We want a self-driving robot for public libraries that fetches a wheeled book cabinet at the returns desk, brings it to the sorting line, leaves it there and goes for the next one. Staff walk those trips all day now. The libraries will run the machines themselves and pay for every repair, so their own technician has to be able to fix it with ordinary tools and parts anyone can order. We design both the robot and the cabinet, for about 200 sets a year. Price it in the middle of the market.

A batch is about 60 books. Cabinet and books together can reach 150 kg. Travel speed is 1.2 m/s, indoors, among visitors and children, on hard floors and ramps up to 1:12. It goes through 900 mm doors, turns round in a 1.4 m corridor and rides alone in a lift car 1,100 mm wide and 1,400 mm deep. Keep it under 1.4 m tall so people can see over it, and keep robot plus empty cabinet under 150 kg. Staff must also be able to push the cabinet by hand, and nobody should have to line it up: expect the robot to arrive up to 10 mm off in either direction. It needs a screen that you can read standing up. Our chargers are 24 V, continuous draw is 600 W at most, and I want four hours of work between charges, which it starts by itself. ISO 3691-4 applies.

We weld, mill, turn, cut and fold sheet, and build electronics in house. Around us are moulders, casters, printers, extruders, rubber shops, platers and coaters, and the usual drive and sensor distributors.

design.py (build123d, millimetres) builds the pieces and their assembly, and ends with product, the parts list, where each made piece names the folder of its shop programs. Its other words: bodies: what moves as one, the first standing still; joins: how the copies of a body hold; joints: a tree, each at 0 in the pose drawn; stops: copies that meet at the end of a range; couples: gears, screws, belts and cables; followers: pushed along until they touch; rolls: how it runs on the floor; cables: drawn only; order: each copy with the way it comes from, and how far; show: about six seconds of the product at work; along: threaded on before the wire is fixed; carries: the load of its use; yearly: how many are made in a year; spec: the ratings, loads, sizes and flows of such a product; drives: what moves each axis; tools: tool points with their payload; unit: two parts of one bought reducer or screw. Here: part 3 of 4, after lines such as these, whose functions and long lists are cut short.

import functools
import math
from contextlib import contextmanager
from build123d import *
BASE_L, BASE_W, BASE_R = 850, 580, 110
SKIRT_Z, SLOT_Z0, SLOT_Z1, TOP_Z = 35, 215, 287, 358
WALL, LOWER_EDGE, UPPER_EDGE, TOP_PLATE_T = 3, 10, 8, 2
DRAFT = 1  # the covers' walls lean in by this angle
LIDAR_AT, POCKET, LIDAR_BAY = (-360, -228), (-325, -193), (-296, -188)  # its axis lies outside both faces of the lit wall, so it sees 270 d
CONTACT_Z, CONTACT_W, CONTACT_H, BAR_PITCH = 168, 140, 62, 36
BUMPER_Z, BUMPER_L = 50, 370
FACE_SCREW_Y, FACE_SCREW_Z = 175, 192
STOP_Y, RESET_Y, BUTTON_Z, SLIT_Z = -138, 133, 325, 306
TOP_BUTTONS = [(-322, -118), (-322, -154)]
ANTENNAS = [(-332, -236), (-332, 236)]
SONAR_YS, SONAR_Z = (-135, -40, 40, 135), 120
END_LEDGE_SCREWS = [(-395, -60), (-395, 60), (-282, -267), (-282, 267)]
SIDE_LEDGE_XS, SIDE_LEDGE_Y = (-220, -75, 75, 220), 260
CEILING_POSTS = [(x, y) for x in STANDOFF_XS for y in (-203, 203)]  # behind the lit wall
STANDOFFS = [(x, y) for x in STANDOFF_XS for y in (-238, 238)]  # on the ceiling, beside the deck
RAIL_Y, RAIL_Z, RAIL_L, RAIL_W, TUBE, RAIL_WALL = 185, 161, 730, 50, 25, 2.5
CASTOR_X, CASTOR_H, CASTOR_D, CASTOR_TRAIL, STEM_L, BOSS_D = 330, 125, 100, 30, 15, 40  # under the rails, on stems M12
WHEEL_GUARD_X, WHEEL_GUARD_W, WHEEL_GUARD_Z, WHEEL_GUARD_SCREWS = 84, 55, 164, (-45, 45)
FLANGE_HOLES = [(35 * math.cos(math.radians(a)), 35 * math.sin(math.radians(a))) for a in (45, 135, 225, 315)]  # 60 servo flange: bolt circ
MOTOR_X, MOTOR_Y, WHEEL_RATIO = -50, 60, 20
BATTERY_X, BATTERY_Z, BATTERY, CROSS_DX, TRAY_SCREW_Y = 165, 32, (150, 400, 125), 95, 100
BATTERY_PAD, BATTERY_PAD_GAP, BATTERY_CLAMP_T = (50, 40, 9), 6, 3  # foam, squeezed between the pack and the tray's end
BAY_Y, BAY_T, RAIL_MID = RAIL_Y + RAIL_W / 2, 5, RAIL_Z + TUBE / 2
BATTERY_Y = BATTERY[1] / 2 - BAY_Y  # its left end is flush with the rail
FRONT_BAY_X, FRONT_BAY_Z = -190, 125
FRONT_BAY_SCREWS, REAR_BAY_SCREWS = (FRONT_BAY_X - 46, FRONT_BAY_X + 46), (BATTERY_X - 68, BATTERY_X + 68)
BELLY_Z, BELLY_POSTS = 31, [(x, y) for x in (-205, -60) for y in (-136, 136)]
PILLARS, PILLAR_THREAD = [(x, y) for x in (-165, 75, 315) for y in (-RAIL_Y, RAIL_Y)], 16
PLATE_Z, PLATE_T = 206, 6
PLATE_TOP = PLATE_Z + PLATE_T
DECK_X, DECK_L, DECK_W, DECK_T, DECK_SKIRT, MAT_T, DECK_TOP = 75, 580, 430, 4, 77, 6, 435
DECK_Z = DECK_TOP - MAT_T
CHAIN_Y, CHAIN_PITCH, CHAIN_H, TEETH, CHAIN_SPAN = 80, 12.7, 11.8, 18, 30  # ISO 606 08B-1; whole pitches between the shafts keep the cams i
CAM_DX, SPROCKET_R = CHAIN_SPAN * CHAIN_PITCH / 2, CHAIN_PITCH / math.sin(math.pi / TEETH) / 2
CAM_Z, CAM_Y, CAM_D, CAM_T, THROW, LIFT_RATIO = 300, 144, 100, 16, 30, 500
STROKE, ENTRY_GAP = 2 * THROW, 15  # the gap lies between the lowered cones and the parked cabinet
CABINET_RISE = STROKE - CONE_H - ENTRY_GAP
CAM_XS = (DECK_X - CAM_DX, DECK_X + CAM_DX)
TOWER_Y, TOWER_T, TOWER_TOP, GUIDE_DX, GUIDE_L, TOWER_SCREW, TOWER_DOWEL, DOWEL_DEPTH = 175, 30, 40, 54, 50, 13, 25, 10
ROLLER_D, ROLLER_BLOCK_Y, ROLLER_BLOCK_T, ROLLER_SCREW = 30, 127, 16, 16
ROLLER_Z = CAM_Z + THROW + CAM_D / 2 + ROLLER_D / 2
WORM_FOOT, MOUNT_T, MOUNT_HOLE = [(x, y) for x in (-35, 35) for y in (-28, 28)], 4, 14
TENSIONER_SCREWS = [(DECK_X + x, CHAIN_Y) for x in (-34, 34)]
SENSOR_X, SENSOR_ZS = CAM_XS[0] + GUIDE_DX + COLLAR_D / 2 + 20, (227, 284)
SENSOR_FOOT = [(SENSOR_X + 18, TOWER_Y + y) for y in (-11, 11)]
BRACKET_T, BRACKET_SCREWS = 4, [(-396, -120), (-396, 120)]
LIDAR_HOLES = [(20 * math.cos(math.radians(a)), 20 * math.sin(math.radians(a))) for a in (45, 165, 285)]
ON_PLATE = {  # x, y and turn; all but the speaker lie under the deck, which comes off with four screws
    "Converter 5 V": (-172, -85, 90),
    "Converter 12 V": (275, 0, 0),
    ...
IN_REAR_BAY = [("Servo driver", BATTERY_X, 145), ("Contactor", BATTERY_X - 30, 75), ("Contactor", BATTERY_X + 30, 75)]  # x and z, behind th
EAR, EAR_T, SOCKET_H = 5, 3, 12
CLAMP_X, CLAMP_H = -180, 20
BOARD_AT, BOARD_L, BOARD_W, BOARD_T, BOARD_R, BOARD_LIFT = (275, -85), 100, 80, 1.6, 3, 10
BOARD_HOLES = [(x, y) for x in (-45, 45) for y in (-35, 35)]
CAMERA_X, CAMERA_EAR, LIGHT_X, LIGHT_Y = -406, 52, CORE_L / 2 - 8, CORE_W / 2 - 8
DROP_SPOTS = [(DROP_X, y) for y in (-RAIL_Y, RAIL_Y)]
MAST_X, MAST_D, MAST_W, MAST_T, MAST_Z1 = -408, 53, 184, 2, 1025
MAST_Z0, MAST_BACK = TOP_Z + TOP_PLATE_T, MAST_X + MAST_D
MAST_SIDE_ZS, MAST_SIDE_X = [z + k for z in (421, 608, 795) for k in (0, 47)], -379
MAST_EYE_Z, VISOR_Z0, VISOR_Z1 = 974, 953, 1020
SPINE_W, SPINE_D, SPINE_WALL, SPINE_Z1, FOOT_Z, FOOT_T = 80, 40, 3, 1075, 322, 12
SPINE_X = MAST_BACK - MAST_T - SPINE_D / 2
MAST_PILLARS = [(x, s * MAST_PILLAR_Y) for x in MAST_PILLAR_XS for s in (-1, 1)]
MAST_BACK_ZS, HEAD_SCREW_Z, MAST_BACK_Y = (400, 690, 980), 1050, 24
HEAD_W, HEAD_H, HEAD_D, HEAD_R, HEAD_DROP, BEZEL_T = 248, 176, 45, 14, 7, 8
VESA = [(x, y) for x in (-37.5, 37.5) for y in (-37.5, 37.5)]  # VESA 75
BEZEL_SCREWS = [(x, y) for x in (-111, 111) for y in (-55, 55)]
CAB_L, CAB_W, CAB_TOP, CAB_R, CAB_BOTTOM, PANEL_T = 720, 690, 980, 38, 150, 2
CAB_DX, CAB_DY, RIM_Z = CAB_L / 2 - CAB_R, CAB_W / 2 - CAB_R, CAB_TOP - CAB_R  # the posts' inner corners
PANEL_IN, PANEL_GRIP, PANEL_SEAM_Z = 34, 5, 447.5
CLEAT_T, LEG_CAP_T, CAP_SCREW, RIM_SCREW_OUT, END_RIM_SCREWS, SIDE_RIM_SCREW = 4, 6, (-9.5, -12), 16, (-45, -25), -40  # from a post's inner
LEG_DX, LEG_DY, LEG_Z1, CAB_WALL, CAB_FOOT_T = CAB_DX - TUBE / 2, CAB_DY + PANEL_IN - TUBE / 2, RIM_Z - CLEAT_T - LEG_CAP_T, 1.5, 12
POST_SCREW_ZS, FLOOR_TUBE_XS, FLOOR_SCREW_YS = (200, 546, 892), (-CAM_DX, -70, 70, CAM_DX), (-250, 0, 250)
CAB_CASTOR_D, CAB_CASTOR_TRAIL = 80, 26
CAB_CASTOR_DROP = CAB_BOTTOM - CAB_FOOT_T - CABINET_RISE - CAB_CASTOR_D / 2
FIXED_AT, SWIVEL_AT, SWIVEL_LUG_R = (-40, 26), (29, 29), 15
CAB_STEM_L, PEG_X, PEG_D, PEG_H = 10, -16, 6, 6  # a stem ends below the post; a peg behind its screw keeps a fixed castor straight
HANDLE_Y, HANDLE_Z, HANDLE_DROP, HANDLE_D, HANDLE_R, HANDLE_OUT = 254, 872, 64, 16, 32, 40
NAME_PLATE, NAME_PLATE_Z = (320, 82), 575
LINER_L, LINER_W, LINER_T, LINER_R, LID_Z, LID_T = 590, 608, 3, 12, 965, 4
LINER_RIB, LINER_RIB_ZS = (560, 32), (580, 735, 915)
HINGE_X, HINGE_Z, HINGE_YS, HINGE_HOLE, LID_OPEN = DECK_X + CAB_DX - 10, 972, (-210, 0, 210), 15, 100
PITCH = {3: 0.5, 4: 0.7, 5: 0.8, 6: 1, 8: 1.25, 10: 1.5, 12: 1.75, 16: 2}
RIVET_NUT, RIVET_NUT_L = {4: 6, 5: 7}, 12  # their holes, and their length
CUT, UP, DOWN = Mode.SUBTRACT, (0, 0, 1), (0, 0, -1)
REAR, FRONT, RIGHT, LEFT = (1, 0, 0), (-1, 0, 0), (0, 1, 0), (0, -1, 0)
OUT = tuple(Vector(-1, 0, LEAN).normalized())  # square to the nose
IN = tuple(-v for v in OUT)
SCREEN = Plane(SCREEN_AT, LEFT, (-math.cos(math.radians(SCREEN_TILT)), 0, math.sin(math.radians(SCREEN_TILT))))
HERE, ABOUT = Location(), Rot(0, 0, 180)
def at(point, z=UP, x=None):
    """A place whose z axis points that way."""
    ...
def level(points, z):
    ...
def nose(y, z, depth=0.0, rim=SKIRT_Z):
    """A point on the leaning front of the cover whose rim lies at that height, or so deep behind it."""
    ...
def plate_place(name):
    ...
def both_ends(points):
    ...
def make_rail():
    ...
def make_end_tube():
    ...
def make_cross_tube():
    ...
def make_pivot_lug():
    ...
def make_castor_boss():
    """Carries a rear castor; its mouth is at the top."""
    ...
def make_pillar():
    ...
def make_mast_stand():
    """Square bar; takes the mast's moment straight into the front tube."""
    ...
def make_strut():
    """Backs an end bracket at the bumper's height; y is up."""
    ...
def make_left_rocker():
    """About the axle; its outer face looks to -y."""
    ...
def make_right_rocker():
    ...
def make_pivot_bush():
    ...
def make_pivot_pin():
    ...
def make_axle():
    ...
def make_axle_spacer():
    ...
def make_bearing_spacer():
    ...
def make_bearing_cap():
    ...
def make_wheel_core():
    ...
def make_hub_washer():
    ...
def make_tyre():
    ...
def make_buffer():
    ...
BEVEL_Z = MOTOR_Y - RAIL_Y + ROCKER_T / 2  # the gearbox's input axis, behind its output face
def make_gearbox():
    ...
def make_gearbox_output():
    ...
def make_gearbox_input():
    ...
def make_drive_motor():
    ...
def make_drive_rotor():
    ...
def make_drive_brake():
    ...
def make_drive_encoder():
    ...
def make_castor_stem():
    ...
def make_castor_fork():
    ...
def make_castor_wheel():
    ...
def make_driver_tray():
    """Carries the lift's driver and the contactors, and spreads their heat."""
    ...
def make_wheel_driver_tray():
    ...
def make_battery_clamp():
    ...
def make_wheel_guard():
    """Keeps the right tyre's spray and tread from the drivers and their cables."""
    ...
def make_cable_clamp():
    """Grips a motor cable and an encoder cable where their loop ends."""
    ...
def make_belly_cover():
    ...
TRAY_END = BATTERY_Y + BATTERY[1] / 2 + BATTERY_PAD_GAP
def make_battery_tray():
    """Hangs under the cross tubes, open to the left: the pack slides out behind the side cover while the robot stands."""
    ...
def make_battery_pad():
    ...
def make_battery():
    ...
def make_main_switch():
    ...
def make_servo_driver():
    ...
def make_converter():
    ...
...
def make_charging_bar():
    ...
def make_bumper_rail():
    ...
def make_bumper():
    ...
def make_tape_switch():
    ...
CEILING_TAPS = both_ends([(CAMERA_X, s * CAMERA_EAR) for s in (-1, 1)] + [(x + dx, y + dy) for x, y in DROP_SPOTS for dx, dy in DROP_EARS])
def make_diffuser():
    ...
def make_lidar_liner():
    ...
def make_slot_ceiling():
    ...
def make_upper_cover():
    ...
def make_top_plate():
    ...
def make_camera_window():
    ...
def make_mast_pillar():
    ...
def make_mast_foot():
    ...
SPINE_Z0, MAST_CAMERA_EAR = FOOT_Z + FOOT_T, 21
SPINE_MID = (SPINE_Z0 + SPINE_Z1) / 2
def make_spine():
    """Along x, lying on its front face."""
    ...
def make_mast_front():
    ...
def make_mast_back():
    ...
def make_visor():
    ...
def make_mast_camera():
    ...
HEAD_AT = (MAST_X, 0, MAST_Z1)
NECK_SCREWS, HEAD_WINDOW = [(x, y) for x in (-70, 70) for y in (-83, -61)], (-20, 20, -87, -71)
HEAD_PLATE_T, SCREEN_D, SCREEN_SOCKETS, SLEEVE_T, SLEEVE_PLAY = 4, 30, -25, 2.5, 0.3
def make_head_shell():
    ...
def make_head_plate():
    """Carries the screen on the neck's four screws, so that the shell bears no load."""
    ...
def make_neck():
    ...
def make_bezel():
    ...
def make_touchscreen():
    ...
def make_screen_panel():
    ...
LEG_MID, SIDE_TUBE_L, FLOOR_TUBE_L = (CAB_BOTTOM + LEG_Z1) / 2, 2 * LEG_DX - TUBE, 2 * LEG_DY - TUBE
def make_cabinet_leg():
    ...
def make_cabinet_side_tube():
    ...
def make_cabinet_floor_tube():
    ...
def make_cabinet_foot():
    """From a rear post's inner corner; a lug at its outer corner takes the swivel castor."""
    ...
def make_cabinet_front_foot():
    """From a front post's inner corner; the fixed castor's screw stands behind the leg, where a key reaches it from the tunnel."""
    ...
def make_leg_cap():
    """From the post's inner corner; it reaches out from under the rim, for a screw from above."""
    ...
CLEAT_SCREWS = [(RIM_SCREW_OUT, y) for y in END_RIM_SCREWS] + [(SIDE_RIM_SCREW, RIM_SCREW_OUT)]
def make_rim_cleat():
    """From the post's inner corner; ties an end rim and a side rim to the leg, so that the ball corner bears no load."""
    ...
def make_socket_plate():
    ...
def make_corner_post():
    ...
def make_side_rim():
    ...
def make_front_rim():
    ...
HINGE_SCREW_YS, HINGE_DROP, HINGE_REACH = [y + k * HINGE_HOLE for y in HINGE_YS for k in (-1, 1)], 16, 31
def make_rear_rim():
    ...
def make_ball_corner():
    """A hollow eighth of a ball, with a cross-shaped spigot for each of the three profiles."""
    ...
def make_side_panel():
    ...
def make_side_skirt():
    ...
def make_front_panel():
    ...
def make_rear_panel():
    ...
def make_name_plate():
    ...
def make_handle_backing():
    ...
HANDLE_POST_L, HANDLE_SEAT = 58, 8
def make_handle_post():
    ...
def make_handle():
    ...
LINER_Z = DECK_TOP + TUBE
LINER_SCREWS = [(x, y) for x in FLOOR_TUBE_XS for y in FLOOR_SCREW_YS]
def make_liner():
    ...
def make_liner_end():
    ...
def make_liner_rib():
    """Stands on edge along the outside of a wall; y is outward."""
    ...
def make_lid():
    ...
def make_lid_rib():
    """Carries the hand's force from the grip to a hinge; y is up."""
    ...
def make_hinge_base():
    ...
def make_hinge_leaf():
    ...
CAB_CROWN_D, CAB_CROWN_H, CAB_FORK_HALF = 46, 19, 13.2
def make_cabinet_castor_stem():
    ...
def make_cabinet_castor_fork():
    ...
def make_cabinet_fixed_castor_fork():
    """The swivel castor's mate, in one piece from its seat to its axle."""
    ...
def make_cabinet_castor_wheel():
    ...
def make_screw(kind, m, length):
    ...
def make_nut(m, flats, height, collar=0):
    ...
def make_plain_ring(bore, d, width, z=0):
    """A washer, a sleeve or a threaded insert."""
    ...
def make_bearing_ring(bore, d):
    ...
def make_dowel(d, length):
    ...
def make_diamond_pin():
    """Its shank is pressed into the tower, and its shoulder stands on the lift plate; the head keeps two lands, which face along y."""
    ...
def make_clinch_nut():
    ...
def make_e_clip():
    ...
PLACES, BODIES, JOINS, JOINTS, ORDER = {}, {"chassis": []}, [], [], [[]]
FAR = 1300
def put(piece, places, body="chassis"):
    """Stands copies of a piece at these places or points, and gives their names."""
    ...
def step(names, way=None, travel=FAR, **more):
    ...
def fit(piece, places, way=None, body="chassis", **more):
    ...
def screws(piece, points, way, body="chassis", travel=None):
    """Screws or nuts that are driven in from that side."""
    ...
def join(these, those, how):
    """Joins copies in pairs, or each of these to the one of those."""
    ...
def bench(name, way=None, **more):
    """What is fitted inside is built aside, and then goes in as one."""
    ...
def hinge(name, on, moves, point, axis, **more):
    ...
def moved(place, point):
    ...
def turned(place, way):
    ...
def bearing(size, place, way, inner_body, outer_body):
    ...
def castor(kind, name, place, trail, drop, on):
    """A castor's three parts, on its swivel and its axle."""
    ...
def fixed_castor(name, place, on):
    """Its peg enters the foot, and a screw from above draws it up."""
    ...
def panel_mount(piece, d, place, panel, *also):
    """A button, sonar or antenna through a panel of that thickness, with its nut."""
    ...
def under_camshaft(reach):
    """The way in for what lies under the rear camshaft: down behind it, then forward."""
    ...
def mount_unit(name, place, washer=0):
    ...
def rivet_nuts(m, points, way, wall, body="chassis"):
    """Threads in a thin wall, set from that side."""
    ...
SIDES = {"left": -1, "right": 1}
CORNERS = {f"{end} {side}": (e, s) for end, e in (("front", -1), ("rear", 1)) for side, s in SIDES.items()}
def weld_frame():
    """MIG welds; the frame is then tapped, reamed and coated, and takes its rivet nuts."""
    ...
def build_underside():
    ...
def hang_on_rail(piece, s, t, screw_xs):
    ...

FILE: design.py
def build_power():
    """Drivers, contactors and the pack are reached behind the side covers."""
    for s, end in ((-1, ABOUT), (1, HERE)):
        fit("Wheel guard", [end], (0, s, 0))
        screws("Button screw M5x12", [(x, s * (BAY_Y + GUARD_T), RAIL_MID) for x in WHEEL_GUARD_SCREWS], (0, s, 0))
        hang_on_rail("Wheel driver tray", s, BAY_T, FRONT_BAY_SCREWS)
        mount_unit("Servo driver", at((FRONT_BAY_X, s * (BAY_Y + BAY_T), FRONT_BAY_Z), (0, s, 0), UP), washer=0.8)  # keeps the upper screw's tip off the rail
    hang_on_rail("Driver tray", 1, BAY_T, REAR_BAY_SCREWS)
    for name, x, z in IN_REAR_BAY:
        mount_unit(name, at((x, BAY_Y + BAY_T, z), RIGHT))
    with bench("battery tray", DOWN):
        tray = fit("Battery tray", [(BATTERY_X, 0, BATTERY_Z)])
        join(fit("Battery pad", [at((BATTERY_X + x, TRAY_END, BATTERY_Z + 30), LEFT) for x in (-35, 35)], LEFT), tray, "glue")
    screws("Button screw M5x16", [(BATTERY_X + e * CROSS_DX, s * TRAY_SCREW_Y, RAIL_Z - 2) for e, s in CORNERS.values()], DOWN)
    fit("Battery", [(BATTERY_X, BATTERY_Y, BATTERY_Z)], LEFT)
    hang_on_rail("Battery clamp", -1, BATTERY_CLAMP_T, REAR_BAY_SCREWS)
    for length, z in ((75, PLATE_Z), (100, PLATE_Z - 75)):
        fit(f"Standoff M5x{length}", [at(p, DOWN) for p in level(BELLY_POSTS, z)], DOWN)
    fit("Belly cover", [(0, 0, BELLY_Z)], DOWN)
    screws("Button screw M5x10", level(BELLY_POSTS, BELLY_Z - 1.5), DOWN)


def build_camshaft(name, e):
    x, body = DECK_X + e * CAM_DX, f"{name} camshaft"
    axial = lambda y, s=1: at((x, s * y, CAM_Z), (0, s, 0), UP)
    key = lambda seat: fit(f"Key {seat[0]}x{6 + (seat[0] > 6)}x{seat[1]}", [axial(seat[3]) * Pos(seat[2], 0, 0)], UP, body)
    with bench(body, UP):
        shaft = fit("Camshaft", [axial(0)], body=body)
        if e < 0:
            key(SHAFT_KEYSEATS[1])
            worm = at((x, 0, CAM_Z + WORM_Z), REAR, UP)
            step(put("Lift gearbox", [(x, 0, CAM_Z)]) + put("Lift worm wheel", [axial(0)], body) + put("Lift motor", [worm]) + put("Lift rotor", [worm], "lift rotor"), LEFT)
            hinge("lift rotor", "chassis", "lift rotor", worm.position, REAR)
        key(SHAFT_KEYSEATS[2])
        fit("Sprocket", [axial(CHAIN_Y)], RIGHT, body)
        screws("Set screw M6x10", [(x, CHAIN_Y - 18, CAM_Z + 25.5)], UP, body)
        for (side, s), seat in zip(SIDES.items(), SHAFT_KEYSEATS[::3]):
            out = (0, s, 0)
            key(seat)
            fit("Cam", [axial(SHAFT_STEP, s)], out, body)
            fit("Cam spacer", [axial(CAM_Y + CAM_T / 2, s)], out, body)
            join(bearing(6004, axial(TOWER_Y - TOWER_T / 2, s), out, body, "chassis")[:1], shaft, "press")
            with bench(f"{name} {side} tower", out):
                tower = fit("Tower" if e * s < 0 else "Mirrored tower", [Pos(x, s * TOWER_Y, CAM_Z) * (HERE if e < 0 else ABOUT)])
                join(fit("Guide bush", [(x - e * GUIDE_DX, s * TOWER_Y, CAM_Z + TOWER_TOP)], UP), tower, "press")
                for piece, k in (("Dowel", -e), ("Diamond pin", e)):  # the round one stands next to the guide
                    join(fit(piece, [(x + k * TOWER_DOWEL, s * TOWER_Y, PLATE_Z)], DOWN), tower, "press")
                fit("Guide post", [(x - e * GUIDE_DX, s * TOWER_Y, COLLAR_Z)], DOWN, "deck")
                fit("E-clip", [(x - e * GUIDE_DX, s * TOWER_Y, COLLAR_Z + CLIP_SEAT)], FRONT, "deck")
    screws("Cap screw M8x20", [(x + k * TOWER_SCREW, s * TOWER_Y, PLATE_Z) for k in (-1, 1) for s in (-1, 1)], DOWN)


def build_end_bracket(name, end):
    with bench(f"{name} bracket", DOWN):
        fit("End bracket", [end])
        if name == "front":
            with bench("contacts", OUT):
                face = at(nose(0, CONTACT_Z, -1), OUT)
                fit("Contact block", [face])
                fit("Charging bar", [face * Pos(0, s * BAR_PITCH / 2, 0) for s in (-1, 1)], OUT)
                screws("Button screw M4x8", [moved(face, (k * BAR_SCREW_Y, s * BAR_PITCH / 2, -4)) for k in (-1, 1) for s in (-1, 1)], IN)
                fit("Ring lug", [at(moved(face, (0, s * BAR_PITCH / 2, 0)), IN) for s in (-1, 1)], IN)
                screws("Cap screw M4x5", [moved(face, (0, s * BAR_PITCH / 2, -1)) for s in (-1, 1)], IN)
            screws("Countersunk screw M4x8", [nose(s * BLOCK_SCREW_Y, CONTACT_Z, -1) for s in (-1, 1)], OUT)
    screws("Washer M5", [moved(end, p) for p in level(BRACKET_SCREWS, PLATE_Z - BRACKET_T)], DOWN)
    screws("Button screw M5x10", [moved(end, p) for p in level(BRACKET_SCREWS, PLATE_Z - BRACKET_T - 1)], DOWN)

def build_lift():
    with bench("lift module", UP):
        plate = fit("Lift plate", [(0, 0, PLATE_Z)])
        posts = [(DECK_X + x, y) for x, y in GUARD_POSTS]
        mounts = [(CAM_XS[0] + x, y) for x, y in WORM_FOOT]
        fit("Gearbox mount", level(mounts, PLATE_TOP), UP)
        fit("Chain tensioner", [(DECK_X, CHAIN_Y, PLATE_TOP)], UP)
        screws("Cap screw M4x8", level(TENSIONER_SCREWS, PLATE_TOP + EAR_T), UP)
        fit("Standoff M5x35", level(posts, PLATE_TOP), UP)
        fit("Chain guard", [(DECK_X, 0, GUARD_Z)], UP)
        fit("Standoff M5x100", level(posts, GUARD_Z + GUARD_T), UP)
        build_camshaft("front", -1)
        screws("Gearbox mount", level(mounts, PLATE_Z), DOWN)
        screws("Washer M8", level(mounts, PLATE_Z - MOUNT_T), DOWN)
        screws("Cap screw M8x30", level(mounts, PLATE_Z - MOUNT_T - 1.6), DOWN)
        build_camshaft("rear", 1)
        fit("Chain", [at((DECK_X, CHAIN_Y, CAM_Z), RIGHT)], in_place="opened")
        fit("Chain guard", [at((DECK_X, 0, GUARD_Z + 2 * GUARD_MID), DOWN, FRONT)], UP)
        screws("Button screw M5x10", level(posts, GUARD_Z + 2 * GUARD_MID), UP)
        with bench("lift switches", path=[[25, 0, 0], [0, 0, FAR]]):
            fit("Switch bracket", [(SENSOR_X, TOWER_Y, PLATE_TOP)])
            fit("Inductive switch", [at((SENSOR_X - 18, TOWER_Y, z), FRONT) for z in SENSOR_ZS], REAR)
            screws("Thin nut M12", [(SENSOR_X, TOWER_Y, z) for z in SENSOR_ZS], FRONT)
            screws("Thin nut M12", [(SENSOR_X + 2, TOWER_Y, z) for z in SENSOR_ZS], REAR)
        screws("Cap screw M4x8", level(SENSOR_FOOT, PLATE_TOP + 2), UP)
        fit("Cable clamp", [Pos(CLAMP_X, s * MOTOR_Y, PLATE_Z) * (HERE if s > 0 else ABOUT) for s in (-1, 1)], DOWN)
        screws("Cap screw M4x25", [(CLAMP_X, s * MOTOR_Y, PLATE_Z - CLAMP_H) for s in (-1, 1)], DOWN)
        fit("Lidar", [end * Pos(*LIDAR_AT, PLATE_TOP) for end in (HERE, ABOUT)], UP)
        screws("Cap screw M3x12", level(both_ends([(LIDAR_AT[0] + x, LIDAR_AT[1] + y) for x, y in LIDAR_HOLES]), PLATE_Z), DOWN)
        build_end_bracket("front", HERE)
        build_end_bracket("rear", ABOUT)
    screws("Cap screw M8x20", level(PILLARS, PLATE_TOP), UP)
    hinge("cams", "chassis", "front camshaft", (CAM_XS[0], 0, CAM_Z), RIGHT, range=[0, 180])
    hinge("rear cams", "chassis", "rear camshaft", (CAM_XS[1], 0, CAM_Z), RIGHT)
    JOINTS.append({"name": "lift", "type": "slide", "on": "chassis", "moves": "deck", "at": [DECK_X, 0, DECK_Z], "axis": UP, "range": [-STROKE, 0]})
    for name in ON_PLATE:
        mount_unit(name, plate_place(name))
    feet = [(BOARD_AT[0] + x, BOARD_AT[1] + y) for x, y in BOARD_HOLES]
    fit("Standoff M3x10", level(feet, PLATE_TOP), UP)
    fit("Motion board", [(*BOARD_AT, PLATE_TOP + BOARD_LIFT)], path=under_camshaft(66))
    screws("Cap screw M3x6", level(feet, PLATE_TOP + BOARD_LIFT + BOARD_T), UP)
    join(fit("End light bar", [end * at((-LIGHT_X, 10, PLATE_TOP), UP, RIGHT) for end in (HERE, ABOUT)], UP), plate, "glue")
    join(fit("Side light bar", [end * Pos(0, LIGHT_Y, PLATE_TOP) for end in (HERE, ABOUT)], UP), plate, "glue")


def build_lower_covers():
    fit("Nose cover", [HERE], FRONT)
    with bench("tail", REAR):
        fit("Tail cover", [ABOUT])
        for y in SONAR_YS:
            panel_mount("Sonar", 16, ABOUT * at(nose(y, SONAR_Z), OUT), WALL)
    for side, end in (("right", HERE), ("left", ABOUT)):
        with bench(f"{side} cover", turned(end, RIGHT)):
            cover = fit("Side cover", [end])
            edge = end * Pos(0, (BASE_W - WALL) / 2, SKIRT_Z) * Rot(DRAFT, 0, 0)
            join(fit("Side strip", [edge * at((0, 0, 0), REAR, RIGHT)], turned(edge, DOWN)), cover, "glue")
    screws("Button screw M4x8", level(both_ends(END_LEDGE_SCREWS + [(x, SIDE_LEDGE_Y) for x in SIDE_LEDGE_XS]), SLOT_Z0), UP)
    for end in (HERE, ABOUT):
        screws("Button screw M4x8", [moved(end, nose(s * FACE_SCREW_Y, FACE_SCREW_Z)) for s in (-1, 1)], turned(end, OUT))
    for name, end in (("nose", HERE), ("tail", ABOUT)):
        along, out, aside = end * at(nose(0, BUMPER_Z), RIGHT, OUT), turned(end, OUT), turned(end, LEFT)
        rail = fit("Bumper rail", [along], out)
        screws("Countersunk screw M4x12", [moved(end, nose(y, BUMPER_Z, -5)) for y in BUMPER_SCREW_YS], out)
        join(fit("Grommet", [end * at(nose(BUMPER_LEAD_Y, BUMPER_Z, -5), IN)], out), rail, "press")  # round the lead, which is drawn in as the rubber slides on
        with bench(f"{name} bumper", aside):
            rubber = fit("Bumper", [along])
            join(fit("Tape switch", [along], aside), rubber, "glue")
        join(rubber, rail, "press")
    fit("Standoff M5x75", level(CEILING_POSTS, PLATE_TOP), UP)
    walls = fit("Diffuser", [end * Pos(0, 0, PLATE_TOP) for end in (HERE, ABOUT)], UP)
    for liner in fit("Lidar liner", [end * Pos(0, 0, PLATE_TOP) for end in (HERE, ABOUT)], UP):
        join(walls, [liner], "glue")
    top = SLOT_Z1 + WALL
    with bench("ceiling", UP):
        fit("Slot ceiling", [(0, 0, SLOT_Z1)])
        fit("Standoff M5x65", level(STANDOFFS, top), UP)
        screws("Button screw M5x10", level(STANDOFFS, SLOT_Z1), DOWN)
        fit("Depth camera", [end * Pos(CAMERA_X, 0, top) for end in (HERE, ABOUT)], UP)
        fit("Drop sensor", [end * Pos(spot) for end in (HERE, ABOUT) for spot in level(DROP_SPOTS, top)], UP)
        screws("Cap screw M3x6", level(CEILING_TAPS, top + EAR_T), UP)
    screws("Button screw M5x10", level(CEILING_POSTS, top), UP)


def build_deck():
    """It goes on last, with the cams down, once the leads from cover and mast are plugged in through its opening."""
    deck = Pos(DECK_X, 0, DECK_Z)
    on_deck = lambda spots, z=0: [moved(deck, p) for p in level(spots, z)]
    with bench("deck", UP):
        plate = fit("Deck", [deck], body="deck")
        for name, (e, s) in CORNERS.items():
            x, out = DECK_X + e * CAM_DX, (0, s, 0)
            with bench(f"{name} roller", DOWN):
                fit("Roller block", [(x, s * ROLLER_BLOCK_Y, ROLLER_Z)], body="deck")
                stud = at((x, s * (ROLLER_BLOCK_Y + ROLLER_BLOCK_T / 2), ROLLER_Z), out)
                step(put("Roller stud", [stud], "deck") + put("Track roller", [stud * Pos(0, 0, 0.6)], f"{name} roller"), out)
                screws("Roller nut", [moved(stud, (0, 0, -ROLLER_BLOCK_T))], (0, -s, 0), "deck")
            hinge(f"{name} roller", "deck", f"{name} roller", (x, s * CAM_Y, ROLLER_Z), RIGHT)
        screws("Button screw M6x16", on_deck(ROLLER_SCREWS), UP, "deck")
        fit("Cone", on_deck(CONES), UP, "deck")
        screws("Locknut M10", on_deck(CONES, -DECK_T), DOWN, "deck")
        fit("Inductive switch", on_deck([(0, 0)], MAT_T - 2), DOWN, "deck")
        screws("Thin nut M12", on_deck([(0, 0)], -DECK_T), DOWN, "deck", 45)
        join(fit("Deck mat", [deck, deck * ABOUT], UP, "deck"), plate, "glue")
    screws("Button screw M8x16", on_deck(GUIDES), UP, "deck")


def build_top():
    with bench("spine", UP):
        foot = fit("Mast foot", [(0, 0, FOOT_Z)])
        spine = fit("Spine", [at((SPINE_X - SPINE_D / 2, 0, SPINE_MID), REAR, UP)], UP)
        join(spine + fit("Mast pillar", level(MAST_PILLARS, PLATE_TOP), DOWN), foot, "weld")  # TIG
        rivet_nuts(4, [(SPINE_X + SPINE_D / 2, s * MAST_BACK_Y, z) for z in (*MAST_BACK_ZS, HEAD_SCREW_Z) for s in (-1, 1)], REAR, spine)
    screws("Cap screw M8x140", level(MAST_PILLARS, SPINE_Z0), UP)  # through foot, pillars and lift plate into the frame's stands
    with bench("upper cover", UP):
        cover = fit("Upper cover", [HERE])
        for end in (HERE, ABOUT):
            join(fit("Camera window", [end * at(nose(0, SLIT_Z, WALL, SLOT_Z1), IN)], turned(end, IN), travel=60), cover, "glue")
            panel_mount("Stop button", 22, end * at(nose(STOP_Y, BUTTON_Z, 0, SLOT_Z1), OUT), WALL, "Stop mushroom")
        panel_mount("Reset button", 16, at(nose(RESET_Y, BUTTON_Z, 0, SLOT_Z1), OUT), WALL)
        fit("Top plate", [(0, 0, TOP_Z)], UP)
        for piece, spot in zip(("Power button", "Brake release button"), TOP_BUTTONS):
            panel_mount(piece, 22, Pos(*spot, MAST_Z0), WALL + TOP_PLATE_T)
        for spot in ANTENNAS:
            panel_mount("Antenna", 16, Pos(*spot, MAST_Z0), WALL + TOP_PLATE_T)
    screws("Button screw M5x12", level(STANDOFFS, MAST_Z0), UP)


def build_mast():
    front, shell = SPINE_X - SPINE_D / 2, Pos(MAST_X, 0, MAST_Z0)
    fit("Mast camera", [at((front, 0, MAST_EYE_Z), FRONT)], FRONT)
    screws("Cap screw M3x6", [(front - EAR_T, s * MAST_CAMERA_EAR, MAST_EYE_Z) for s in (-1, 1)], FRONT)
    with bench("mast back", REAR, travel=60):
        back = fit("Mast back", [shell])
        for s in (-1, 1):
            join(fit("Clinch nut M4", [at((MAST_SIDE_X, s * (MAST_W / 2 - 2 * MAST_T), z), (0, -s, 0)) for z in MAST_SIDE_ZS], (0, -s, 0), travel=20), back, "press")
    screws("Button screw M4x12", [(MAST_BACK, s * MAST_BACK_Y, z) for z in MAST_BACK_ZS for s in (-1, 1)], REAR)
    cover = fit("Mast front", [shell], FRONT)
    for s in (-1, 1):
        screws("Button screw M4x8", [(MAST_SIDE_X, s * MAST_W / 2, z) for z in MAST_SIDE_ZS], (0, s, 0))
    join(fit("Visor", [at((MAST_X, 0, VISOR_Z0), FRONT)], FRONT), cover, "glue")
    face, forward = SCREEN.location, tuple(SCREEN.z_dir)
    with bench("head", UP):
        neck = fit("Neck", [HEAD_AT])
        join(fit("Insert M4", [face * Pos(p) for p in level(NECK_SCREWS, -HEAD_D)], forward), neck, "press")  # knurled and melted in, as those in the shell
        head = fit("Head shell", [face], forward)
        fit("Head plate", [face * Pos(0, 0, -SCREEN_D)], forward)
        screws("Countersunk screw M4x25", [moved(face, p) for p in level(NECK_SCREWS, -SCREEN_D)], forward)
        join(fit("Insert M3", [face * Pos(p) for p in level(BEZEL_SCREWS, -BEZEL_T)], forward), head, "press")
        fit("Bezel", [face], forward)
        screws("Countersunk screw M3x10", [moved(face, p) for p in level(BEZEL_SCREWS, -2)], forward)
        step(put("Touchscreen", [face]) + put("Screen panel", [face]), forward)  # with its two leads plugged in; their slack is drawn back down the spine
        screws("Button screw M4x20", [moved(face, p) for p in level(VESA, -HEAD_D)], -SCREEN.z_dir)
    screws("Button screw M4x12", [(MAST_BACK, s * MAST_BACK_Y, HEAD_SCREW_Z) for s in (-1, 1)], REAR)


def build_cabinet():
    cab = "cabinet"
    corner = lambda e, s, z0, z1: at((DECK_X + e * CAB_DX, s * CAB_DY, z0 if e * s > 0 else z1), (0, 0, e * s), (e, 0, 0))
    # MIG-welded frame
    sides = fit("Cabinet side tube", [(DECK_X, s * LEG_DY, DECK_TOP) for s in (-1, 1)], body=cab)
    floor = fit("Cabinet floor tube", [at((DECK_X + x, 0, DECK_TOP), UP, RIGHT) for x in FLOOR_TUBE_XS], UP, cab)
    for tube_ in floor:
        join(sides, [tube_], "weld")
    join(floor[1:3], fit("Socket plate", [(DECK_X, 0, DECK_TOP)], DOWN, cab), "weld")
    for e, foot in ((-1, "Cabinet front foot"), (1, "Cabinet foot")):
        legs = fit("Cabinet leg", [at((DECK_X + e * LEG_DX - TUBE / 2, s * LEG_DY, LEG_MID), REAR, UP) for s in (-1, 1)], (e, 0, 0), cab)
        join(legs, sides, "weld")
        floor = floor + fit("Cabinet floor tube", [at((DECK_X + e * LEG_DX, 0, LINER_Z + PANEL_T), DOWN, RIGHT)], (e, 0, 0), cab)
        join(legs, floor[-1:], "weld")
        join(legs, fit(foot, [corner(e, s, CAB_BOTTOM - CAB_FOOT_T, CAB_BOTTOM) for s in (-1, 1)], DOWN, cab), "weld")
        join(legs, fit("Leg cap", [corner(e, s, LEG_Z1, LEG_Z1 + LEG_CAP_T) for s in (-1, 1)], UP, cab), "weld")
    for tube_, place in zip(floor, PLACES["Cabinet floor tube"]):
        rivet_nuts(5, [moved(place, (y, 0, TUBE)) for y in FLOOR_SCREW_YS], turned(place, UP), [tube_], cab)
    for name, (e, s) in CORNERS.items():
        x, y = FIXED_AT if e < 0 else SWIVEL_AT
        seat = Pos(DECK_X + e * (CAB_DX + x), s * (CAB_DY + y), CAB_BOTTOM - CAB_FOOT_T) * ABOUT
        if e < 0:
            fixed_castor(f"cabinet {name} castor", seat, cab)
        else:
            castor("Cabinet castor", f"cabinet {name} castor", seat, CAB_CASTOR_TRAIL, CAB_CASTOR_DROP, cab)
    # panels, then the posts that take their edges
    for side, s in zip(sides, (-1, 1)):
        for piece in ("Side skirt", "Side panel"):
            join(fit(piece, [at((DECK_X, s * (CAB_DY + PANEL_IN), 0), (0, s, 0), (-s, 0, 0))], (0, s, 0), cab), [side], "glue")  # acrylic tape
    x = CAB_DX + PANEL_IN + PANEL_T
    face = at((DECK_X - x, 0, HANDLE_Z), FRONT)
    with bench("front panel", FRONT):
        panel = fit("Front panel", [(DECK_X - x, 0, DECK_TOP)], body=cab)
        join(fit("Name plate", [at((DECK_X - x, 0, NAME_PLATE_Z), FRONT)], FRONT, cab), panel, "glue")
        with bench("handle", FRONT):
            fit("Handle", [face * Pos(0, 0, HANDLE_OUT)], body=cab)
            fit("Handle post", [face * Pos(s * HANDLE_Y, 0, 0) for s in (-1, 1)], UP, cab)
            screws("Set screw M6x10", [moved(face, (s * HANDLE_Y, 0, HANDLE_POST_L)) for s in (-1, 1)], FRONT, cab)
        fit("Handle backing", [face * Pos(0, 0, -PANEL_T - 3)], REAR, cab)
        screws("Cap screw M8x20", [moved(face, (s * HANDLE_Y, 0, -PANEL_T - 3)) for s in (-1, 1)], REAR, cab)
    fit("Rear panel", [Pos(DECK_X + x, 0, DECK_TOP) * ABOUT], REAR, cab)
    screws("Button screw M5x16", [(DECK_X + e * LEG_DX, y, DECK_TOP) for e in (-1, 1) for y in FLOOR_SCREW_YS], DOWN, cab)
    posts = []
    for name, (e, s) in CORNERS.items():
        with bench(f"{name} post", UP):
            posts += fit("Corner post", [corner(e, s, CAB_BOTTOM, RIM_Z)], body=cab)
            rivet_nuts(5, [(DECK_X + e * CAB_DX, s * LEG_DY, z) for z in POST_SCREW_ZS], (-e, 0, 0), posts[-1:], cab)
        seats = [at((DECK_X + e * (CAB_DX - TUBE), s * LEG_DY, z), (-e, 0, 0)) for z in POST_SCREW_ZS]
        fit("Cap screw M5x40", seats, body=cab, path=[[-e * 46, 0, 0], [0, -s * 100, 0], [0, 0, FAR]])
    with bench("liner", UP):
        liner = fit("Liner", [(DECK_X, 0, LINER_Z)], body=cab)
        ends = fit("Liner end", [at((DECK_X + e * LINER_L / 2, 0, LINER_Z), (-e, 0, 0), (0, -e, 0)) for e in (-1, 1)], UP, cab)
        join(ends, liner, "weld")  # hot gas, as are the ribs
        for turn, reach, wall in ((0, LINER_W, liner), (90, LINER_L, ends[:1]), (180, LINER_W, liner), (270, LINER_L, ends[1:])):
            about = Pos(DECK_X, 0, 0) * Rot(0, 0, turn)
            join(fit("Liner rib", [about * Pos(0, reach / 2, z) for z in LINER_RIB_ZS], turned(about, RIGHT), cab), wall, "weld")
    fit("Washer M5", [(DECK_X + x, y, LINER_Z + LINER_T) for x, y in LINER_SCREWS], UP, cab)
    screws("Button screw M5x16", [(DECK_X + x, y, LINER_Z + LINER_T + 1) for x, y in LINER_SCREWS], UP, cab)
    # the rim, with the lid
    balls, end_rims = [], []
    at_corners = lambda spots, z: [(DECK_X + e * (CAB_DX + x), s * (CAB_DY + y), z) for x, y in spots for e, s in CORNERS.values()]
    with bench("rim", UP):
        rims = fit("Side rim", [at((DECK_X - s * CAB_DX, s * CAB_DY, RIM_Z), (s, 0, 0), (0, s, 0)) for s in (-1, 1)], body=cab)
        for name, e in (("Front", -1), ("Rear", 1)):
            with bench(f"{name.lower()} rim", (e, 0, 0)):
                rim = fit(f"{name} rim", [at((DECK_X + e * CAB_DX, e * CAB_DY, RIM_Z), (0, -e, 0), (e, 0, 0))], body=cab)
                for s in (-1, 1):
                    balls += fit("Ball corner", [at((DECK_X + e * CAB_DX, s * CAB_DY, RIM_Z), UP, (e, 0, 0) if e * s > 0 else (0, s, 0))], (0, s, 0), cab)
                join(balls[-2:], rim, "glue")
            join(balls[-2:], rims, "glue")
            end_rims += rim * 2
        rivet_nuts(5, at_corners(CLEAT_SCREWS, RIM_Z), DOWN, end_rims * 2 + rims * 2, cab)
        fit("Rim cleat", [corner(e, s, RIM_Z - CLEAT_T, RIM_Z) for e, s in CORNERS.values()], DOWN, cab)
        screws("Button screw M5x16", at_corners(CLEAT_SCREWS, RIM_Z - CLEAT_T), DOWN, cab)
        rivet_nuts(4, [(DECK_X + CAB_DX, y, HINGE_Z - HINGE_DROP) for y in HINGE_SCREW_YS], FRONT, rim, cab)
        for pivot in [(HINGE_X, y, HINGE_Z) for y in HINGE_YS]:
            step(put("Hinge base", [pivot], cab) + put("Hinge leaf", [pivot], "lid"), UP)
        screws("Button screw M4x12", [(HINGE_X + 7.5, y, HINGE_Z - HINGE_DROP) for y in HINGE_SCREW_YS], FRONT, cab)
        with bench("lid", DOWN):
            lid = fit("Lid", [(DECK_X, 0, LID_Z)], body="lid")
            join(fit("Lid rib", [at((DECK_X, y + LID_T / 2, LID_Z), LEFT) for y in HINGE_YS], DOWN, "lid"), lid, "weld")  # hot gas
        screws("Button screw M4x16", [(HINGE_X - HINGE_REACH, y, HINGE_Z - 0.5) for y in HINGE_SCREW_YS], UP, "lid")
        screws("Washer M4", [(HINGE_X - HINGE_REACH, y, LID_Z) for y in HINGE_SCREW_YS], DOWN, "lid")
        screws("Locknut M4", [(HINGE_X - HINGE_REACH, y, LID_Z - 0.8) for y in HINGE_SCREW_YS], DOWN, "lid")
    join(balls, posts, "glue")
    screws("Cap screw M6x12", at_corners([CAP_SCREW], RIM_Z), UP, cab)
    # the cabinet is a loose cart: it rides on the deck, located by the cones, until its castors reach the floor, and is free from there
    JOINTS.append({"name": "cabinet", "type": "slide", "on": "chassis", "moves": cab, "at": [DECK_X, 0, DECK_TOP], "axis": UP, "range": [-CABINET_RISE, 0], "lifts_off": True})
    hinge("lid", cab, "lid", (HINGE_X, 0, HINGE_Z), RIGHT, range=[0, LID_OPEN], holds_by=["Hinge base-1", "Hinge leaf-1"])  # three hinges, 15 Nm against the lid's 4.9


weld_frame()
build_underside()
build_lift()
build_power()
build_lower_covers()
build_top()
build_mast()
build_deck()
with bench("cabinet", UP):
    build_cabinet()


def copies(piece, shape):
    return [place * shape for place in PLACES[piece]]


def screw_copies(piece):
    kind, size = piece.split(" M")
    return copies(piece, make_screw(kind, *map(int, size.split("x"))))


if __name__ == "__main__":
    assembly = Compound(children=[
        *copies("Rail", make_rail()),  # Rail
        *copies("Cross tube", make_cross_tube()),  # Cross tube
        *copies("End tube", make_end_tube()),  # End tube
        *copies("Castor boss", make_castor_boss()),  # Castor boss
        *copies("Pivot lug", make_pivot_lug()),  # Pivot lug
        *copies("Pillar", make_pillar()),  # Pillar
        *copies("Mast stand", make_mast_stand()),  # Mast stand
        *copies("Strut", make_strut()),  # Strut
        *copies("Rivet nut M5", make_plain_ring(5, RIVET_NUT[5], RIVET_NUT_L, -RIVET_NUT_L)),  # Rivet nut M5
        *copies("Castor stem", make_castor_stem()),  # Castor stem
        *copies("Castor fork", make_castor_fork()),  # Castor fork
        *copies("Castor wheel", make_castor_wheel()),  # Castor wheel
        *copies("Left rocker", make_left_rocker()),  # Left rocker
        *copies("Pivot bush", make_pivot_bush()),  # Pivot bush
        *copies("Buffer", make_buffer()),  # Buffer
        *copies("Axle", make_axle()),  # Axle
        *copies("Bearing 6005 inner ring", make_bearing_ring(25, 32)),  # Bearing 6005 inner ring
        *copies("Bearing 6005 outer ring", make_bearing_ring(32.4, 47)),  # Bearing 6005 outer ring
        *copies("Axle spacer", make_axle_spacer()),  # Axle spacer
        *copies("Bearing spacer", make_bearing_spacer()),  # Bearing spacer
        *copies("Gearbox", make_gearbox()),  # Gearbox
        *copies("Gearbox output", make_gearbox_output()),  # Gearbox output
        *copies("Gearbox input", make_gearbox_input()),  # Gearbox input
        *copies("Bearing cap", make_bearing_cap()),  # Bearing cap
        *copies("Drive motor", make_drive_motor()),  # Drive motor
        *copies("Drive brake", make_drive_brake()),  # Drive brake
        *copies("Drive encoder", make_drive_encoder()),  # Drive encoder
        *copies("Drive rotor", make_drive_rotor()),  # Drive rotor
        *copies("Key 8x7x18", make_key(8, 7, 18)),  # Key 8x7x18
        *copies("Wheel core", make_wheel_core()),  # Wheel core
        *copies("Tyre", make_tyre()),  # Tyre
        *copies("Hub washer", make_hub_washer()),  # Hub washer
        *copies("Locknut M16", make_nut(16, 24, 14.8, 4.8)),  # Locknut M16
        *copies("Pivot pin", make_pivot_pin()),  # Pivot pin
        *copies("E-clip", make_e_clip()),  # E-clip
        *copies("Right rocker", make_right_rocker()),  # Right rocker
        *copies("Main switch", make_main_switch()),  # Main switch
        *copies("Lift plate", make_lift_plate()),  # Lift plate
        *copies("Gearbox mount", make_gearbox_mount()),  # Gearbox mount
        *copies("Chain tensioner", make_chain_tensioner()),  # Chain tensioner
        *copies("Standoff M5x35", make_standoff(5, 35)),  # Standoff M5x35
        *copies("Chain guard", make_chain_guard()),  # Chain guard
        *copies("Standoff M5x100", make_standoff(5, 100)),  # Standoff M5x100
        *copies("Camshaft", make_camshaft()),  # Camshaft
        *copies("Key 8x7x32", make_key(8, 7, 32)),  # Key 8x7x32
        *copies("Lift gearbox", make_lift_gearbox()),  # Lift gearbox
        *copies("Lift worm wheel", make_lift_worm_wheel()),  # Lift worm wheel
        *copies("Lift motor", make_lift_motor()),  # Lift motor
        *copies("Lift rotor", make_lift_rotor()),  # Lift rotor
        *copies("Sprocket", make_sprocket()),  # Sprocket
        *copies("Key 6x6x14", make_key(6, 6, 14)),  # Key 6x6x14
        *copies("Cam", make_cam()),  # Cam
        *copies("Cam spacer", make_cam_spacer()),  # Cam spacer
        *copies("Bearing 6004 inner ring", make_bearing_ring(20, 27)),  # Bearing 6004 inner ring
        *copies("Bearing 6004 outer ring", make_bearing_ring(27.4, 42)),  # Bearing 6004 outer ring
        *copies("Mirrored tower", make_mirrored_tower()),  # Mirrored tower
        *copies("Guide bush", make_guide_bush()),  # Guide bush
        *copies("Dowel", make_dowel(6, PLATE_T + DOWEL_DEPTH)),  # Dowel
        *copies("Diamond pin", make_diamond_pin()),  # Diamond pin
        *copies("Guide post", make_guide_post()),  # Guide post
        *copies("Tower", make_tower()),  # Tower
        *copies("Chain", make_chain()),  # Chain
        *copies("Switch bracket", make_switch_bracket()),  # Switch bracket
        *copies("Inductive switch", make_inductive_switch()),  # Inductive switch
        *copies("Thin nut M12", make_nut(12, 18, 6)),  # Thin nut M12
        *copies("Cable clamp", make_cable_clamp()),  # Cable clamp
        *copies("Battery pad", make_battery_pad()),  # Battery pad
        *copies("Lidar", make_lidar()),  # Lidar
        *copies("End bracket", make_end_bracket()),  # End bracket
        *copies("Contact block", make_contact_block()),  # Contact block
        *copies("Charging bar", make_charging_bar()),  # Charging bar
        *copies("Ring lug", make_ring_lug()),  # Ring lug
        *copies("Drop sensor", make_drop_sensor()),  # Drop sensor
        *copies("Washer M5", make_plain_ring(5.3, 10, 1)),  # Washer M5
        *copies("Washer M8", make_plain_ring(8.4, 16, 1.6)),  # Washer M8
        *copies("Converter 5 V", make_converter()),  # Converter 5 V
        *copies("Converter 12 V", make_converter()),  # Converter 12 V
        *copies("Converter 24 V", make_converter()),  # Converter 24 V
        *copies("Fuse block", make_fuse_block()),  # Fuse block
        *copies("Computer", make_computer()),  # Computer
        *copies("Safety controller", make_safety_controller()),  # Safety controller
        *copies("Router", make_router()),  # Router
        *copies("Speaker", make_speaker()),  # Speaker
        *copies("Standoff M3x10", make_standoff(3, 10)),  # Standoff M3x10
        *copies("Motion board", make_motion_board()),  # Motion board
        *copies("End light bar", make_light_bar(360)),  # End light bar
        *copies("Side light bar", make_light_bar(560)),  # Side light bar
        *copies("Wheel guard", make_wheel_guard()),  # Wheel guard
        *copies("Wheel driver tray", make_wheel_driver_tray()),  # Wheel driver tray
        *copies("Driver tray", make_driver_tray()),  # Driver tray
        *copies("Servo driver", make_servo_driver()),  # Servo driver
        *copies("Contactor", make_contactor()),  # Contactor
        *copies("Battery tray", make_battery_tray()),  # Battery tray
        *copies("Battery", make_battery()),  # Battery
        *copies("Battery clamp", make_battery_clamp()),  # Battery clamp
        *copies("Standoff M5x75", make_standoff(5, 75)),  # Standoff M5x75
        *copies("Belly cover", make_belly_cover()),  # Belly cover
        *copies("Nose cover", make_nose_cover()),  # Nose cover
        *copies("Tail cover", make_tail_cover()),  # Tail cover
        *copies("Sonar", make_sonar()),  # Sonar
        *copies("Panel nut M16", make_panel_nut(16)),  # Panel nut M16
        *copies("Side cover", make_side_cover()),  # Side cover
        *copies("Side strip", make_side_strip()),  # Side strip
        *copies("Bumper rail", make_bumper_rail()),  # Bumper rail
        *copies("Grommet", make_plain_ring(3.5, BUMPER_PLUG + 0.4, 12)),  # Grommet
        *copies("Bumper", make_bumper()),  # Bumper
        *copies("Tape switch", make_tape_switch()),  # Tape switch
        *copies("Diffuser", make_diffuser()),  # Diffuser
        *copies("Lidar liner", make_lidar_liner()),  # Lidar liner
        *copies("Slot ceiling", make_slot_ceiling()),  # Slot ceiling
        *copies("Standoff M5x65", make_standoff(5, 65, stud=False)),  # Standoff M5x65
        *copies("Depth camera", make_depth_camera()),  # Depth camera
        *copies("Deck", make_deck()),  # Deck
        *copies("Roller block", make_roller_block()),  # Roller block
        *copies("Roller stud", make_roller_stud()),  # Roller stud
        *copies("Track roller", make_track_roller()),  # Track roller
        *copies("Roller nut", make_nut(12, 18, 6)),  # Roller nut
        *copies("Cone", make_cone()),  # Cone
        *copies("Locknut M10", make_nut(10, 16, 8.4, 3)),  # Locknut M10
        *copies("Deck mat", make_deck_mat()),  # Deck mat
        *copies("Mast foot", make_mast_foot()),  # Mast foot
        *copies("Spine", make_spine()),  # Spine
        *copies("Mast pillar", make_mast_pillar()),  # Mast pillar
        *copies("Rivet nut M4", make_plain_ring(4, RIVET_NUT[4], RIVET_NUT_L, -RIVET_NUT_L)),  # Rivet nut M4
        *copies("Upper cover", make_upper_cover()),  # Upper cover

        *copies("Camera window", make_camera_window()),  # Camera window
        *copies("Stop button", make_stop_button()),  # Stop button
        *copies("Stop mushroom", make_stop_mushroom()),  # Stop mushroom
        *copies("Panel nut M22", make_panel_nut(22)),  # Panel nut M22
        *copies("Reset button", make_reset_button()),  # Reset button
        *copies("Top plate", make_top_plate()),  # Top plate
        *copies("Power button", make_power_button()),  # Power button
        *copies("Brake release button", make_brake_release_button()),  # Brake release button
        *copies("Antenna", make_antenna()),  # Antenna
        *copies("Mast camera", make_mast_camera()),  # Mast camera
        *copies("Mast back", make_mast_back()),  # Mast back
        *copies("Clinch nut M4", make_clinch_nut()),  # Clinch nut M4
        *copies("Mast front", make_mast_front()),  # Mast front
        *copies("Visor", make_visor()),  # Visor
        *copies("Neck", make_neck()),  # Neck
        *copies("Insert M4", make_plain_ring(4, 5, 8, -8)),  # Insert M4
        *copies("Head shell", make_head_shell()),  # Head shell
        *copies("Head plate", make_head_plate()),  # Head plate
        *copies("Insert M3", make_plain_ring(3, 4, 5, -5)),  # Insert M3
        *copies("Bezel", make_bezel()),  # Bezel
        *copies("Touchscreen", make_touchscreen()),  # Touchscreen
        *copies("Screen panel", make_screen_panel()),  # Screen panel
        *copies("Cabinet side tube", make_cabinet_side_tube()),  # Cabinet side tube
        *copies("Cabinet floor tube", make_cabinet_floor_tube()),  # Cabinet floor tube
        *copies("Socket plate", make_socket_plate()),  # Socket plate
        *copies("Cabinet leg", make_cabinet_leg()),  # Cabinet leg
        *copies("Cabinet front foot", make_cabinet_front_foot()),  # Cabinet front foot
        *copies("Cabinet foot", make_cabinet_foot()),  # Cabinet foot
        *copies("Leg cap", make_leg_cap()),  # Leg cap
        *copies("Cabinet fixed castor fork", make_cabinet_fixed_castor_fork()),  # Cabinet fixed castor fork
        *copies("Cabinet fixed castor wheel", make_cabinet_castor_wheel()),  # Cabinet fixed castor wheel
        *copies("Cabinet castor stem", make_cabinet_castor_stem()),  # Cabinet castor stem
        *copies("Cabinet castor fork", make_cabinet_castor_fork()),  # Cabinet castor fork
        *copies("Cabinet castor wheel", make_cabinet_castor_wheel()),  # Cabinet castor wheel
        *copies("Side skirt", make_side_skirt()),  # Side skirt
        *copies("Side panel", make_side_panel()),  # Side panel
        *copies("Front panel", make_front_panel()),  # Front panel
        *copies("Name plate", make_name_plate()),  # Name plate
        *copies("Handle", make_handle()),  # Handle
        *copies("Handle post", make_handle_post()),  # Handle post
        *copies("Handle backing", make_handle_backing()),  # Handle backing
        *copies("Rear panel", make_rear_panel()),  # Rear panel
        *copies("Corner post", make_corner_post()),  # Corner post
        *copies("Liner", make_liner()),  # Liner
        *copies("Liner end", make_liner_end()),  # Liner end
        *copies("Liner rib", make_liner_rib()),  # Liner rib
        *copies("Side rim", make_side_rim()),  # Side rim
        *copies("Front rim", make_front_rim()),  # Front rim
        *copies("Ball corner", make_ball_corner()),  # Ball corner
        *copies("Rear rim", make_rear_rim()),  # Rear rim
        *copies("Rim cleat", make_rim_cleat()),  # Rim cleat
        *copies("Hinge base", make_hinge_base()),  # Hinge base
        *copies("Hinge leaf", make_hinge_leaf()),  # Hinge leaf
        *copies("Lid", make_lid()),  # Lid
        *copies("Lid rib", make_lid_rib()),  # Lid rib
        *copies("Washer M4", make_plain_ring(4.3, 9, 0.8)),  # Washer M4
        *copies("Locknut M4", make_nut(4, 7, 3.2, 1.8)),  # Locknut M4
        *screw_copies("Button screw M4x12"),  # Button screw M4x12
        *screw_copies("Button screw M4x16"),  # Button screw M4x16
        *screw_copies("Button screw M4x20"),  # Button screw M4x20
        *screw_copies("Button screw M4x8"),  # Button screw M4x8
        *screw_copies("Button screw M5x10"),  # Button screw M5x10
        *screw_copies("Button screw M5x12"),  # Button screw M5x12
        *screw_copies("Button screw M5x16"),  # Button screw M5x16
        *screw_copies("Button screw M6x16"),  # Button screw M6x16
        *screw_copies("Button screw M8x16"),  # Button screw M8x16
        *screw_copies("Cap screw M3x12"),  # Cap screw M3x12
        *screw_copies("Cap screw M3x6"),  # Cap screw M3x6
        *screw_copies("Cap screw M4x25"),  # Cap screw M4x25
        *screw_copies("Cap screw M4x5"),  # Cap screw M4x5
        *screw_copies("Cap screw M4x8"),  # Cap screw M4x8
        *screw_copies("Cap screw M5x16"),  # Cap screw M5x16
        *screw_copies("Cap screw M5x40"),  # Cap screw M5x40
        *screw_copies("Cap screw M6x12"),  # Cap screw M6x12
        *screw_copies("Cap screw M6x60"),  # Cap screw M6x60
        *screw_copies("Cap screw M8x140"),  # Cap screw M8x140
        *screw_copies("Cap screw M8x20"),  # Cap screw M8x20
        *screw_copies("Cap screw M8x30"),  # Cap screw M8x30
        *screw_copies("Countersunk screw M3x10"),  # Countersunk screw M3x10
        *screw_copies("Countersunk screw M4x12"),  # Countersunk screw M4x12
        *screw_copies("Countersunk screw M4x25"),  # Countersunk screw M4x25
        *screw_copies("Countersunk screw M4x8"),  # Countersunk screw M4x8
        *screw_copies("Set screw M6x10"),  # Set screw M6x10
    ])

# ======== The product ========
WHITE, BLACK, GREY, FRAME = "#e6e6e2 paint", "#141416 paint", "#d3d6d6 paint", "#34373b paint"
STEEL, SHEET, BAR, PLATE, PROFILE = "mild steel S235", "steel DC01", "aluminium 6061-T6", "aluminium 5052-H32", "aluminium 6063-T6"
MADE = [
    (STEEL, FRAME, ["Rail", "End tube", "Cross tube", "Castor boss", "Pivot lug", "Pillar", "Mast stand", "Strut"]),
    (STEEL, FRAME, ["Cabinet leg", "Cabinet side tube", "Cabinet floor tube", "Cabinet foot", "Leg cap", "Socket plate"]),
    ("structural steel S355", "zinc steel", ["Hub washer"]),
    (BAR, "aluminium", ["Left rocker", "Right rocker", "Wheel core", "Tower", "Mirrored tower", "Roller block", "Mast pillar", "Mast foot", "Spine"]),
    ("steel C45", "blackened steel", ["Axle", "Pivot pin", "Camshaft", "Guide post", "Cone"]),
    ("alloy steel 42CrMo4", "blackened steel", ["Cam"]),
    ("free-cutting steel 11SMnPb30", "blackened steel", ["Axle spacer", "Bearing spacer", "Cam spacer"]),
    ("phosphor bronze", "bronze", ["Pivot bush", "Guide bush"]),
    ("TPU", "#c8782a plastic", ["Tyre"]),
    (SHEET, "zinc steel", ["Bearing cap", "Switch bracket"]),
    (PLATE, BLACK, ["Lift plate", "Top plate", "Belly cover", "Deck"]),
    (PLATE, WHITE, ["Side cover", "Slot ceiling", "Mast front", "Mast back"]),
    (PLATE, GREY, ["Side panel", "Side skirt"]),
    (PLATE, "#a9a7a4 paint", ["Front panel", "Rear panel"]),
    (PLATE, "aluminium", ["Handle backing", "End bracket", "Driver tray", "Wheel driver tray", "Chain guard", "Head plate"]),
    (PLATE, "aluminium", ["Wheel guard", "Battery tray", "Battery clamp", "Rim cleat"]),
    (PROFILE, WHITE, ["Corner post", "Side rim", "Front rim", "Rear rim"]),
    (PROFILE, "aluminium", ["Bumper rail"]),
    ("ABS", "#e6e6e2 plastic", ["Nose cover", "Tail cover", "Upper cover", "Head shell", "Bezel"]),
    ("ABS", "black plastic", ["Lidar liner", "Ball corner"]),
    ("PA12", WHITE, ["Neck"]),
    ("acrylic", "#b9dcff plastic", ["Diffuser"]),
    ("acrylic", "#17171c plastic", ["Camera window", "Name plate"]),
    ("acrylic", "#4b4b4e plastic", ["Visor"]),
    ("acetal (POM)", "#d9d6d2 plastic", ["Contact block"]),
    ("copper", "copper", ["Charging bar"]),
    ("rubber EPDM", "black rubber", ["Bumper", "Deck mat"]),
    ("rubber EPDM", "#55565a rubber", ["Side strip"]),
    ("stainless steel 304", "stainless steel", ["Handle", "Handle post"]),
    ("PP", "#c9cbcc plastic", ["Liner", "Liner end", "Liner rib", "Lid", "Lid rib"]),
    (STEEL, FRAME, ["Cabinet front foot"]),
    ("FR4", "green plastic", ["Motion board"]),
]


def threads(d, points, way, length, pitch=None, male=False):
    return [{"male": male, "d": d, "pitch": pitch or PITCH[d], "from": list(p), "to": list(Vector(p) + Vector(way) * length)} for p in points]


def bought(name, grams, finish="steel", material="steel", tapped=()):
    return {"bought": name, "grams": grams, "finish": finish, "material": material, **({"threads": tapped} if tapped else {})}


def barrel(d):
    return threads(d, [(0, 0, 0)], DOWN, 14, 1, male=True)


def standoff(m, length, grams, stud=True):
    below = threads(m, [(0, 0, 0)], DOWN, m + 3, male=True) if stud else threads(m, [(0, 0, 0)], UP, 2 * m + 1)
    return bought(f"hexagon standoff M{m} x {length}, {'male and female' if stud else 'female at both ends'}", grams, "zinc steel", tapped=below + threads(m, [(0, 0, length)], DOWN, 2 * m + 1))


GEARBOX = "right-angle planetary gearbox 20:1, size 60, keyed shaft 14"
MOTOR = "brushless servo motor 24 V 200 W 0.64 Nm, 3000 rpm rated and 3500 at most, size 60, with 1 Nm spring brake and 1024-line encoder"
LIFT_DRIVE = "worm gearbox 500:1 with planetary first stage, hollow shaft 25, and brushless motor 24 V 100 W with encoder"
CASTOR, CAB_CASTOR = "swivel castor 100 x 32, polyurethane, 150 kg, stem M12", "swivel castor 80 x 26 with brake, 70 kg, stem M12"
FIXED_CASTOR = "fixed castor 80 x 26, 70 kg, with a centre thread M8 and an anti-twist peg"
ROLLER, STOP, SCREEN_UNIT = "stud track roller KR30", "emergency stop button 22 mm, two NC contacts, turn to release", "touchscreen monitor 9 inch 12 V 6 W, VESA 75"
LID_HINGE, DARK = "torque hinge 5 Nm with a stop at 100 degrees", "black plastic"
BOUGHT = {
    "Gearbox": bought(GEARBOX, 1350, "aluminium", "aluminium", threads(6, level(FLANGE_HOLES, 0), DOWN, 15) + threads(5, [(MOTOR_X, y, BEVEL_Z + z) for y, z in FLANGE_HOLES], REAR, 11)),
    "Gearbox output": bought(GEARBOX, 450),
    "Gearbox input": bought(GEARBOX, 100),
    "Drive motor": bought(MOTOR, 750, BLACK, "aluminium"),
    "Drive rotor": bought(MOTOR, 400),
    "Drive brake": bought(MOTOR, 350),
    "Drive encoder": bought(MOTOR, 70, DARK, "plastic"),
    "Buffer": bought("rubber buffer 20 x 15 with stud M6", 14, "black rubber", "rubber", threads(6, [(0, 0, 0)], DOWN, 10, male=True)),
    "Castor stem": bought(CASTOR, 130, "zinc steel", tapped=threads(12, [(0, 0, 0)], UP, STEM_L, male=True)),
    "Castor fork": bought(CASTOR, 500, "zinc steel"),
    "Castor wheel": bought(CASTOR, 330, "#c8782a plastic", "polyurethane"),
    "Cabinet castor stem": bought(CAB_CASTOR, 70, "zinc steel", tapped=threads(12, [(0, 0, 0)], UP, CAB_STEM_L, male=True)),
    "Cabinet castor fork": bought(CAB_CASTOR, 220, "#dcdad2 paint"),
    "Cabinet castor wheel": bought(CAB_CASTOR, 120, "#aeb4b3 plastic", "polyurethane"),
    "Cabinet fixed castor fork": bought(FIXED_CASTOR, 220, "#dcdad2 paint", tapped=threads(8, [(0, 0, 0)], DOWN, CAB_CROWN_H)),
    "Cabinet fixed castor wheel": bought(FIXED_CASTOR, 120, "#aeb4b3 plastic", "polyurethane"),
    "Lift gearbox": bought(LIFT_DRIVE, 1900, "#3f6ea5 paint", "aluminium", threads(8, [(x, y, WORM_FLOOR) for x, y in WORM_FOOT], UP, 17)),
    "Lift worm wheel": bought(LIFT_DRIVE, 950, "bronze", "bronze"),
    "Lift motor": bought(LIFT_DRIVE, 650, BLACK, "aluminium"),
    "Lift rotor": bought(LIFT_DRIVE, 600),
    "Sprocket": bought("sprocket 08B-1, 18 teeth, bore 25 with keyway", 460, tapped=threads(6, [(26, 0, -18)], FRONT, 10.2)),
    "Chain": bought("roller chain 08B-1, 78 links with connecting link", 690, "blackened steel"),
    "Chain tensioner": bought("automatic chain tensioner for 08B-1, 60 N, stroke 25, with a polyethylene shoe", 90, DARK, "plastic"),
    "Gearbox mount": bought("flanged rubber mount 20 x 7 with steel sleeve, for M8 and a hole of 14", 4, "black rubber", "rubber"),
    "Roller stud": bought(ROLLER, 45, tapped=threads(12, [(0, 0, -12)], DOWN, 13, 1.5, male=True)),
    "Track roller": bought(ROLLER, 50),
    "Diamond pin": bought("diamond locating pin, hardened, press-fit shank 8 p6 x 10, small head 5.95 x 6", 5),
    "Key 8x7x18": bought("parallel key DIN 6885 A 8 x 7 x 18", 7),
    "Key 8x7x32": bought("parallel key DIN 6885 A 8 x 7 x 32", 13),
    "Key 6x6x14": bought("parallel key DIN 6885 A 6 x 6 x 14", 4),
    "Battery": bought("LiFePO4 battery pack 24 V 40 Ah, 60 A, with fuse, BMS protection, thermistor and a charge port of 30 A that blocks reverse current", 11000, "#2b5d9b paint", "plastic"),
    "Main switch": bought("battery isolator switch 48 V 100 A, surface mount", 150, "#b3261e plastic", "plastic"),
    "Fuse block": bought("fuse and distribution block 32 V 100 A, with a main fuse of 50 A and a negative bus", 180, DARK, "plastic"),
    "Contactor": bought("DC contactor 80 A, coil 24 V 2 W, with mirror contact", 140, DARK, "plastic"),
    "Servo driver": bought("servo driver 24 V, 15 A rated, 30 A peak, CAN, with inrush limiter, brake output and release input, encoder output, logic supply and safe torque off", 300, "#23262b paint", "aluminium"),
    "Converter 5 V": bought("DC converter 24 V to 5 V 3 A", 120, "aluminium", "aluminium"),
    "Converter 12 V": bought("DC converter 24 V to 12 V 8 A", 140, "aluminium", "aluminium"),
    "Converter 24 V": bought("DC converter, steady 24 V 3 A", 140, "aluminium", "aluminium"),
    "Computer": bought("fanless computer 9 to 36 V 25 W with CAN, USB and Ethernet", 1400, "#50555c paint", "aluminium"),
    "Safety controller": bought("two-channel safety controller 24 V 5 W, with speed monitor and Ethernet", 320, "#e3c018 plastic", "plastic"),
    "Router": bought("Wi-Fi client router 5 V 3 W", 130, "#23262b paint", "aluminium"),
    "Speaker": bought("speaker with amplifier 5 V 3 W", 90, DARK, "plastic"),
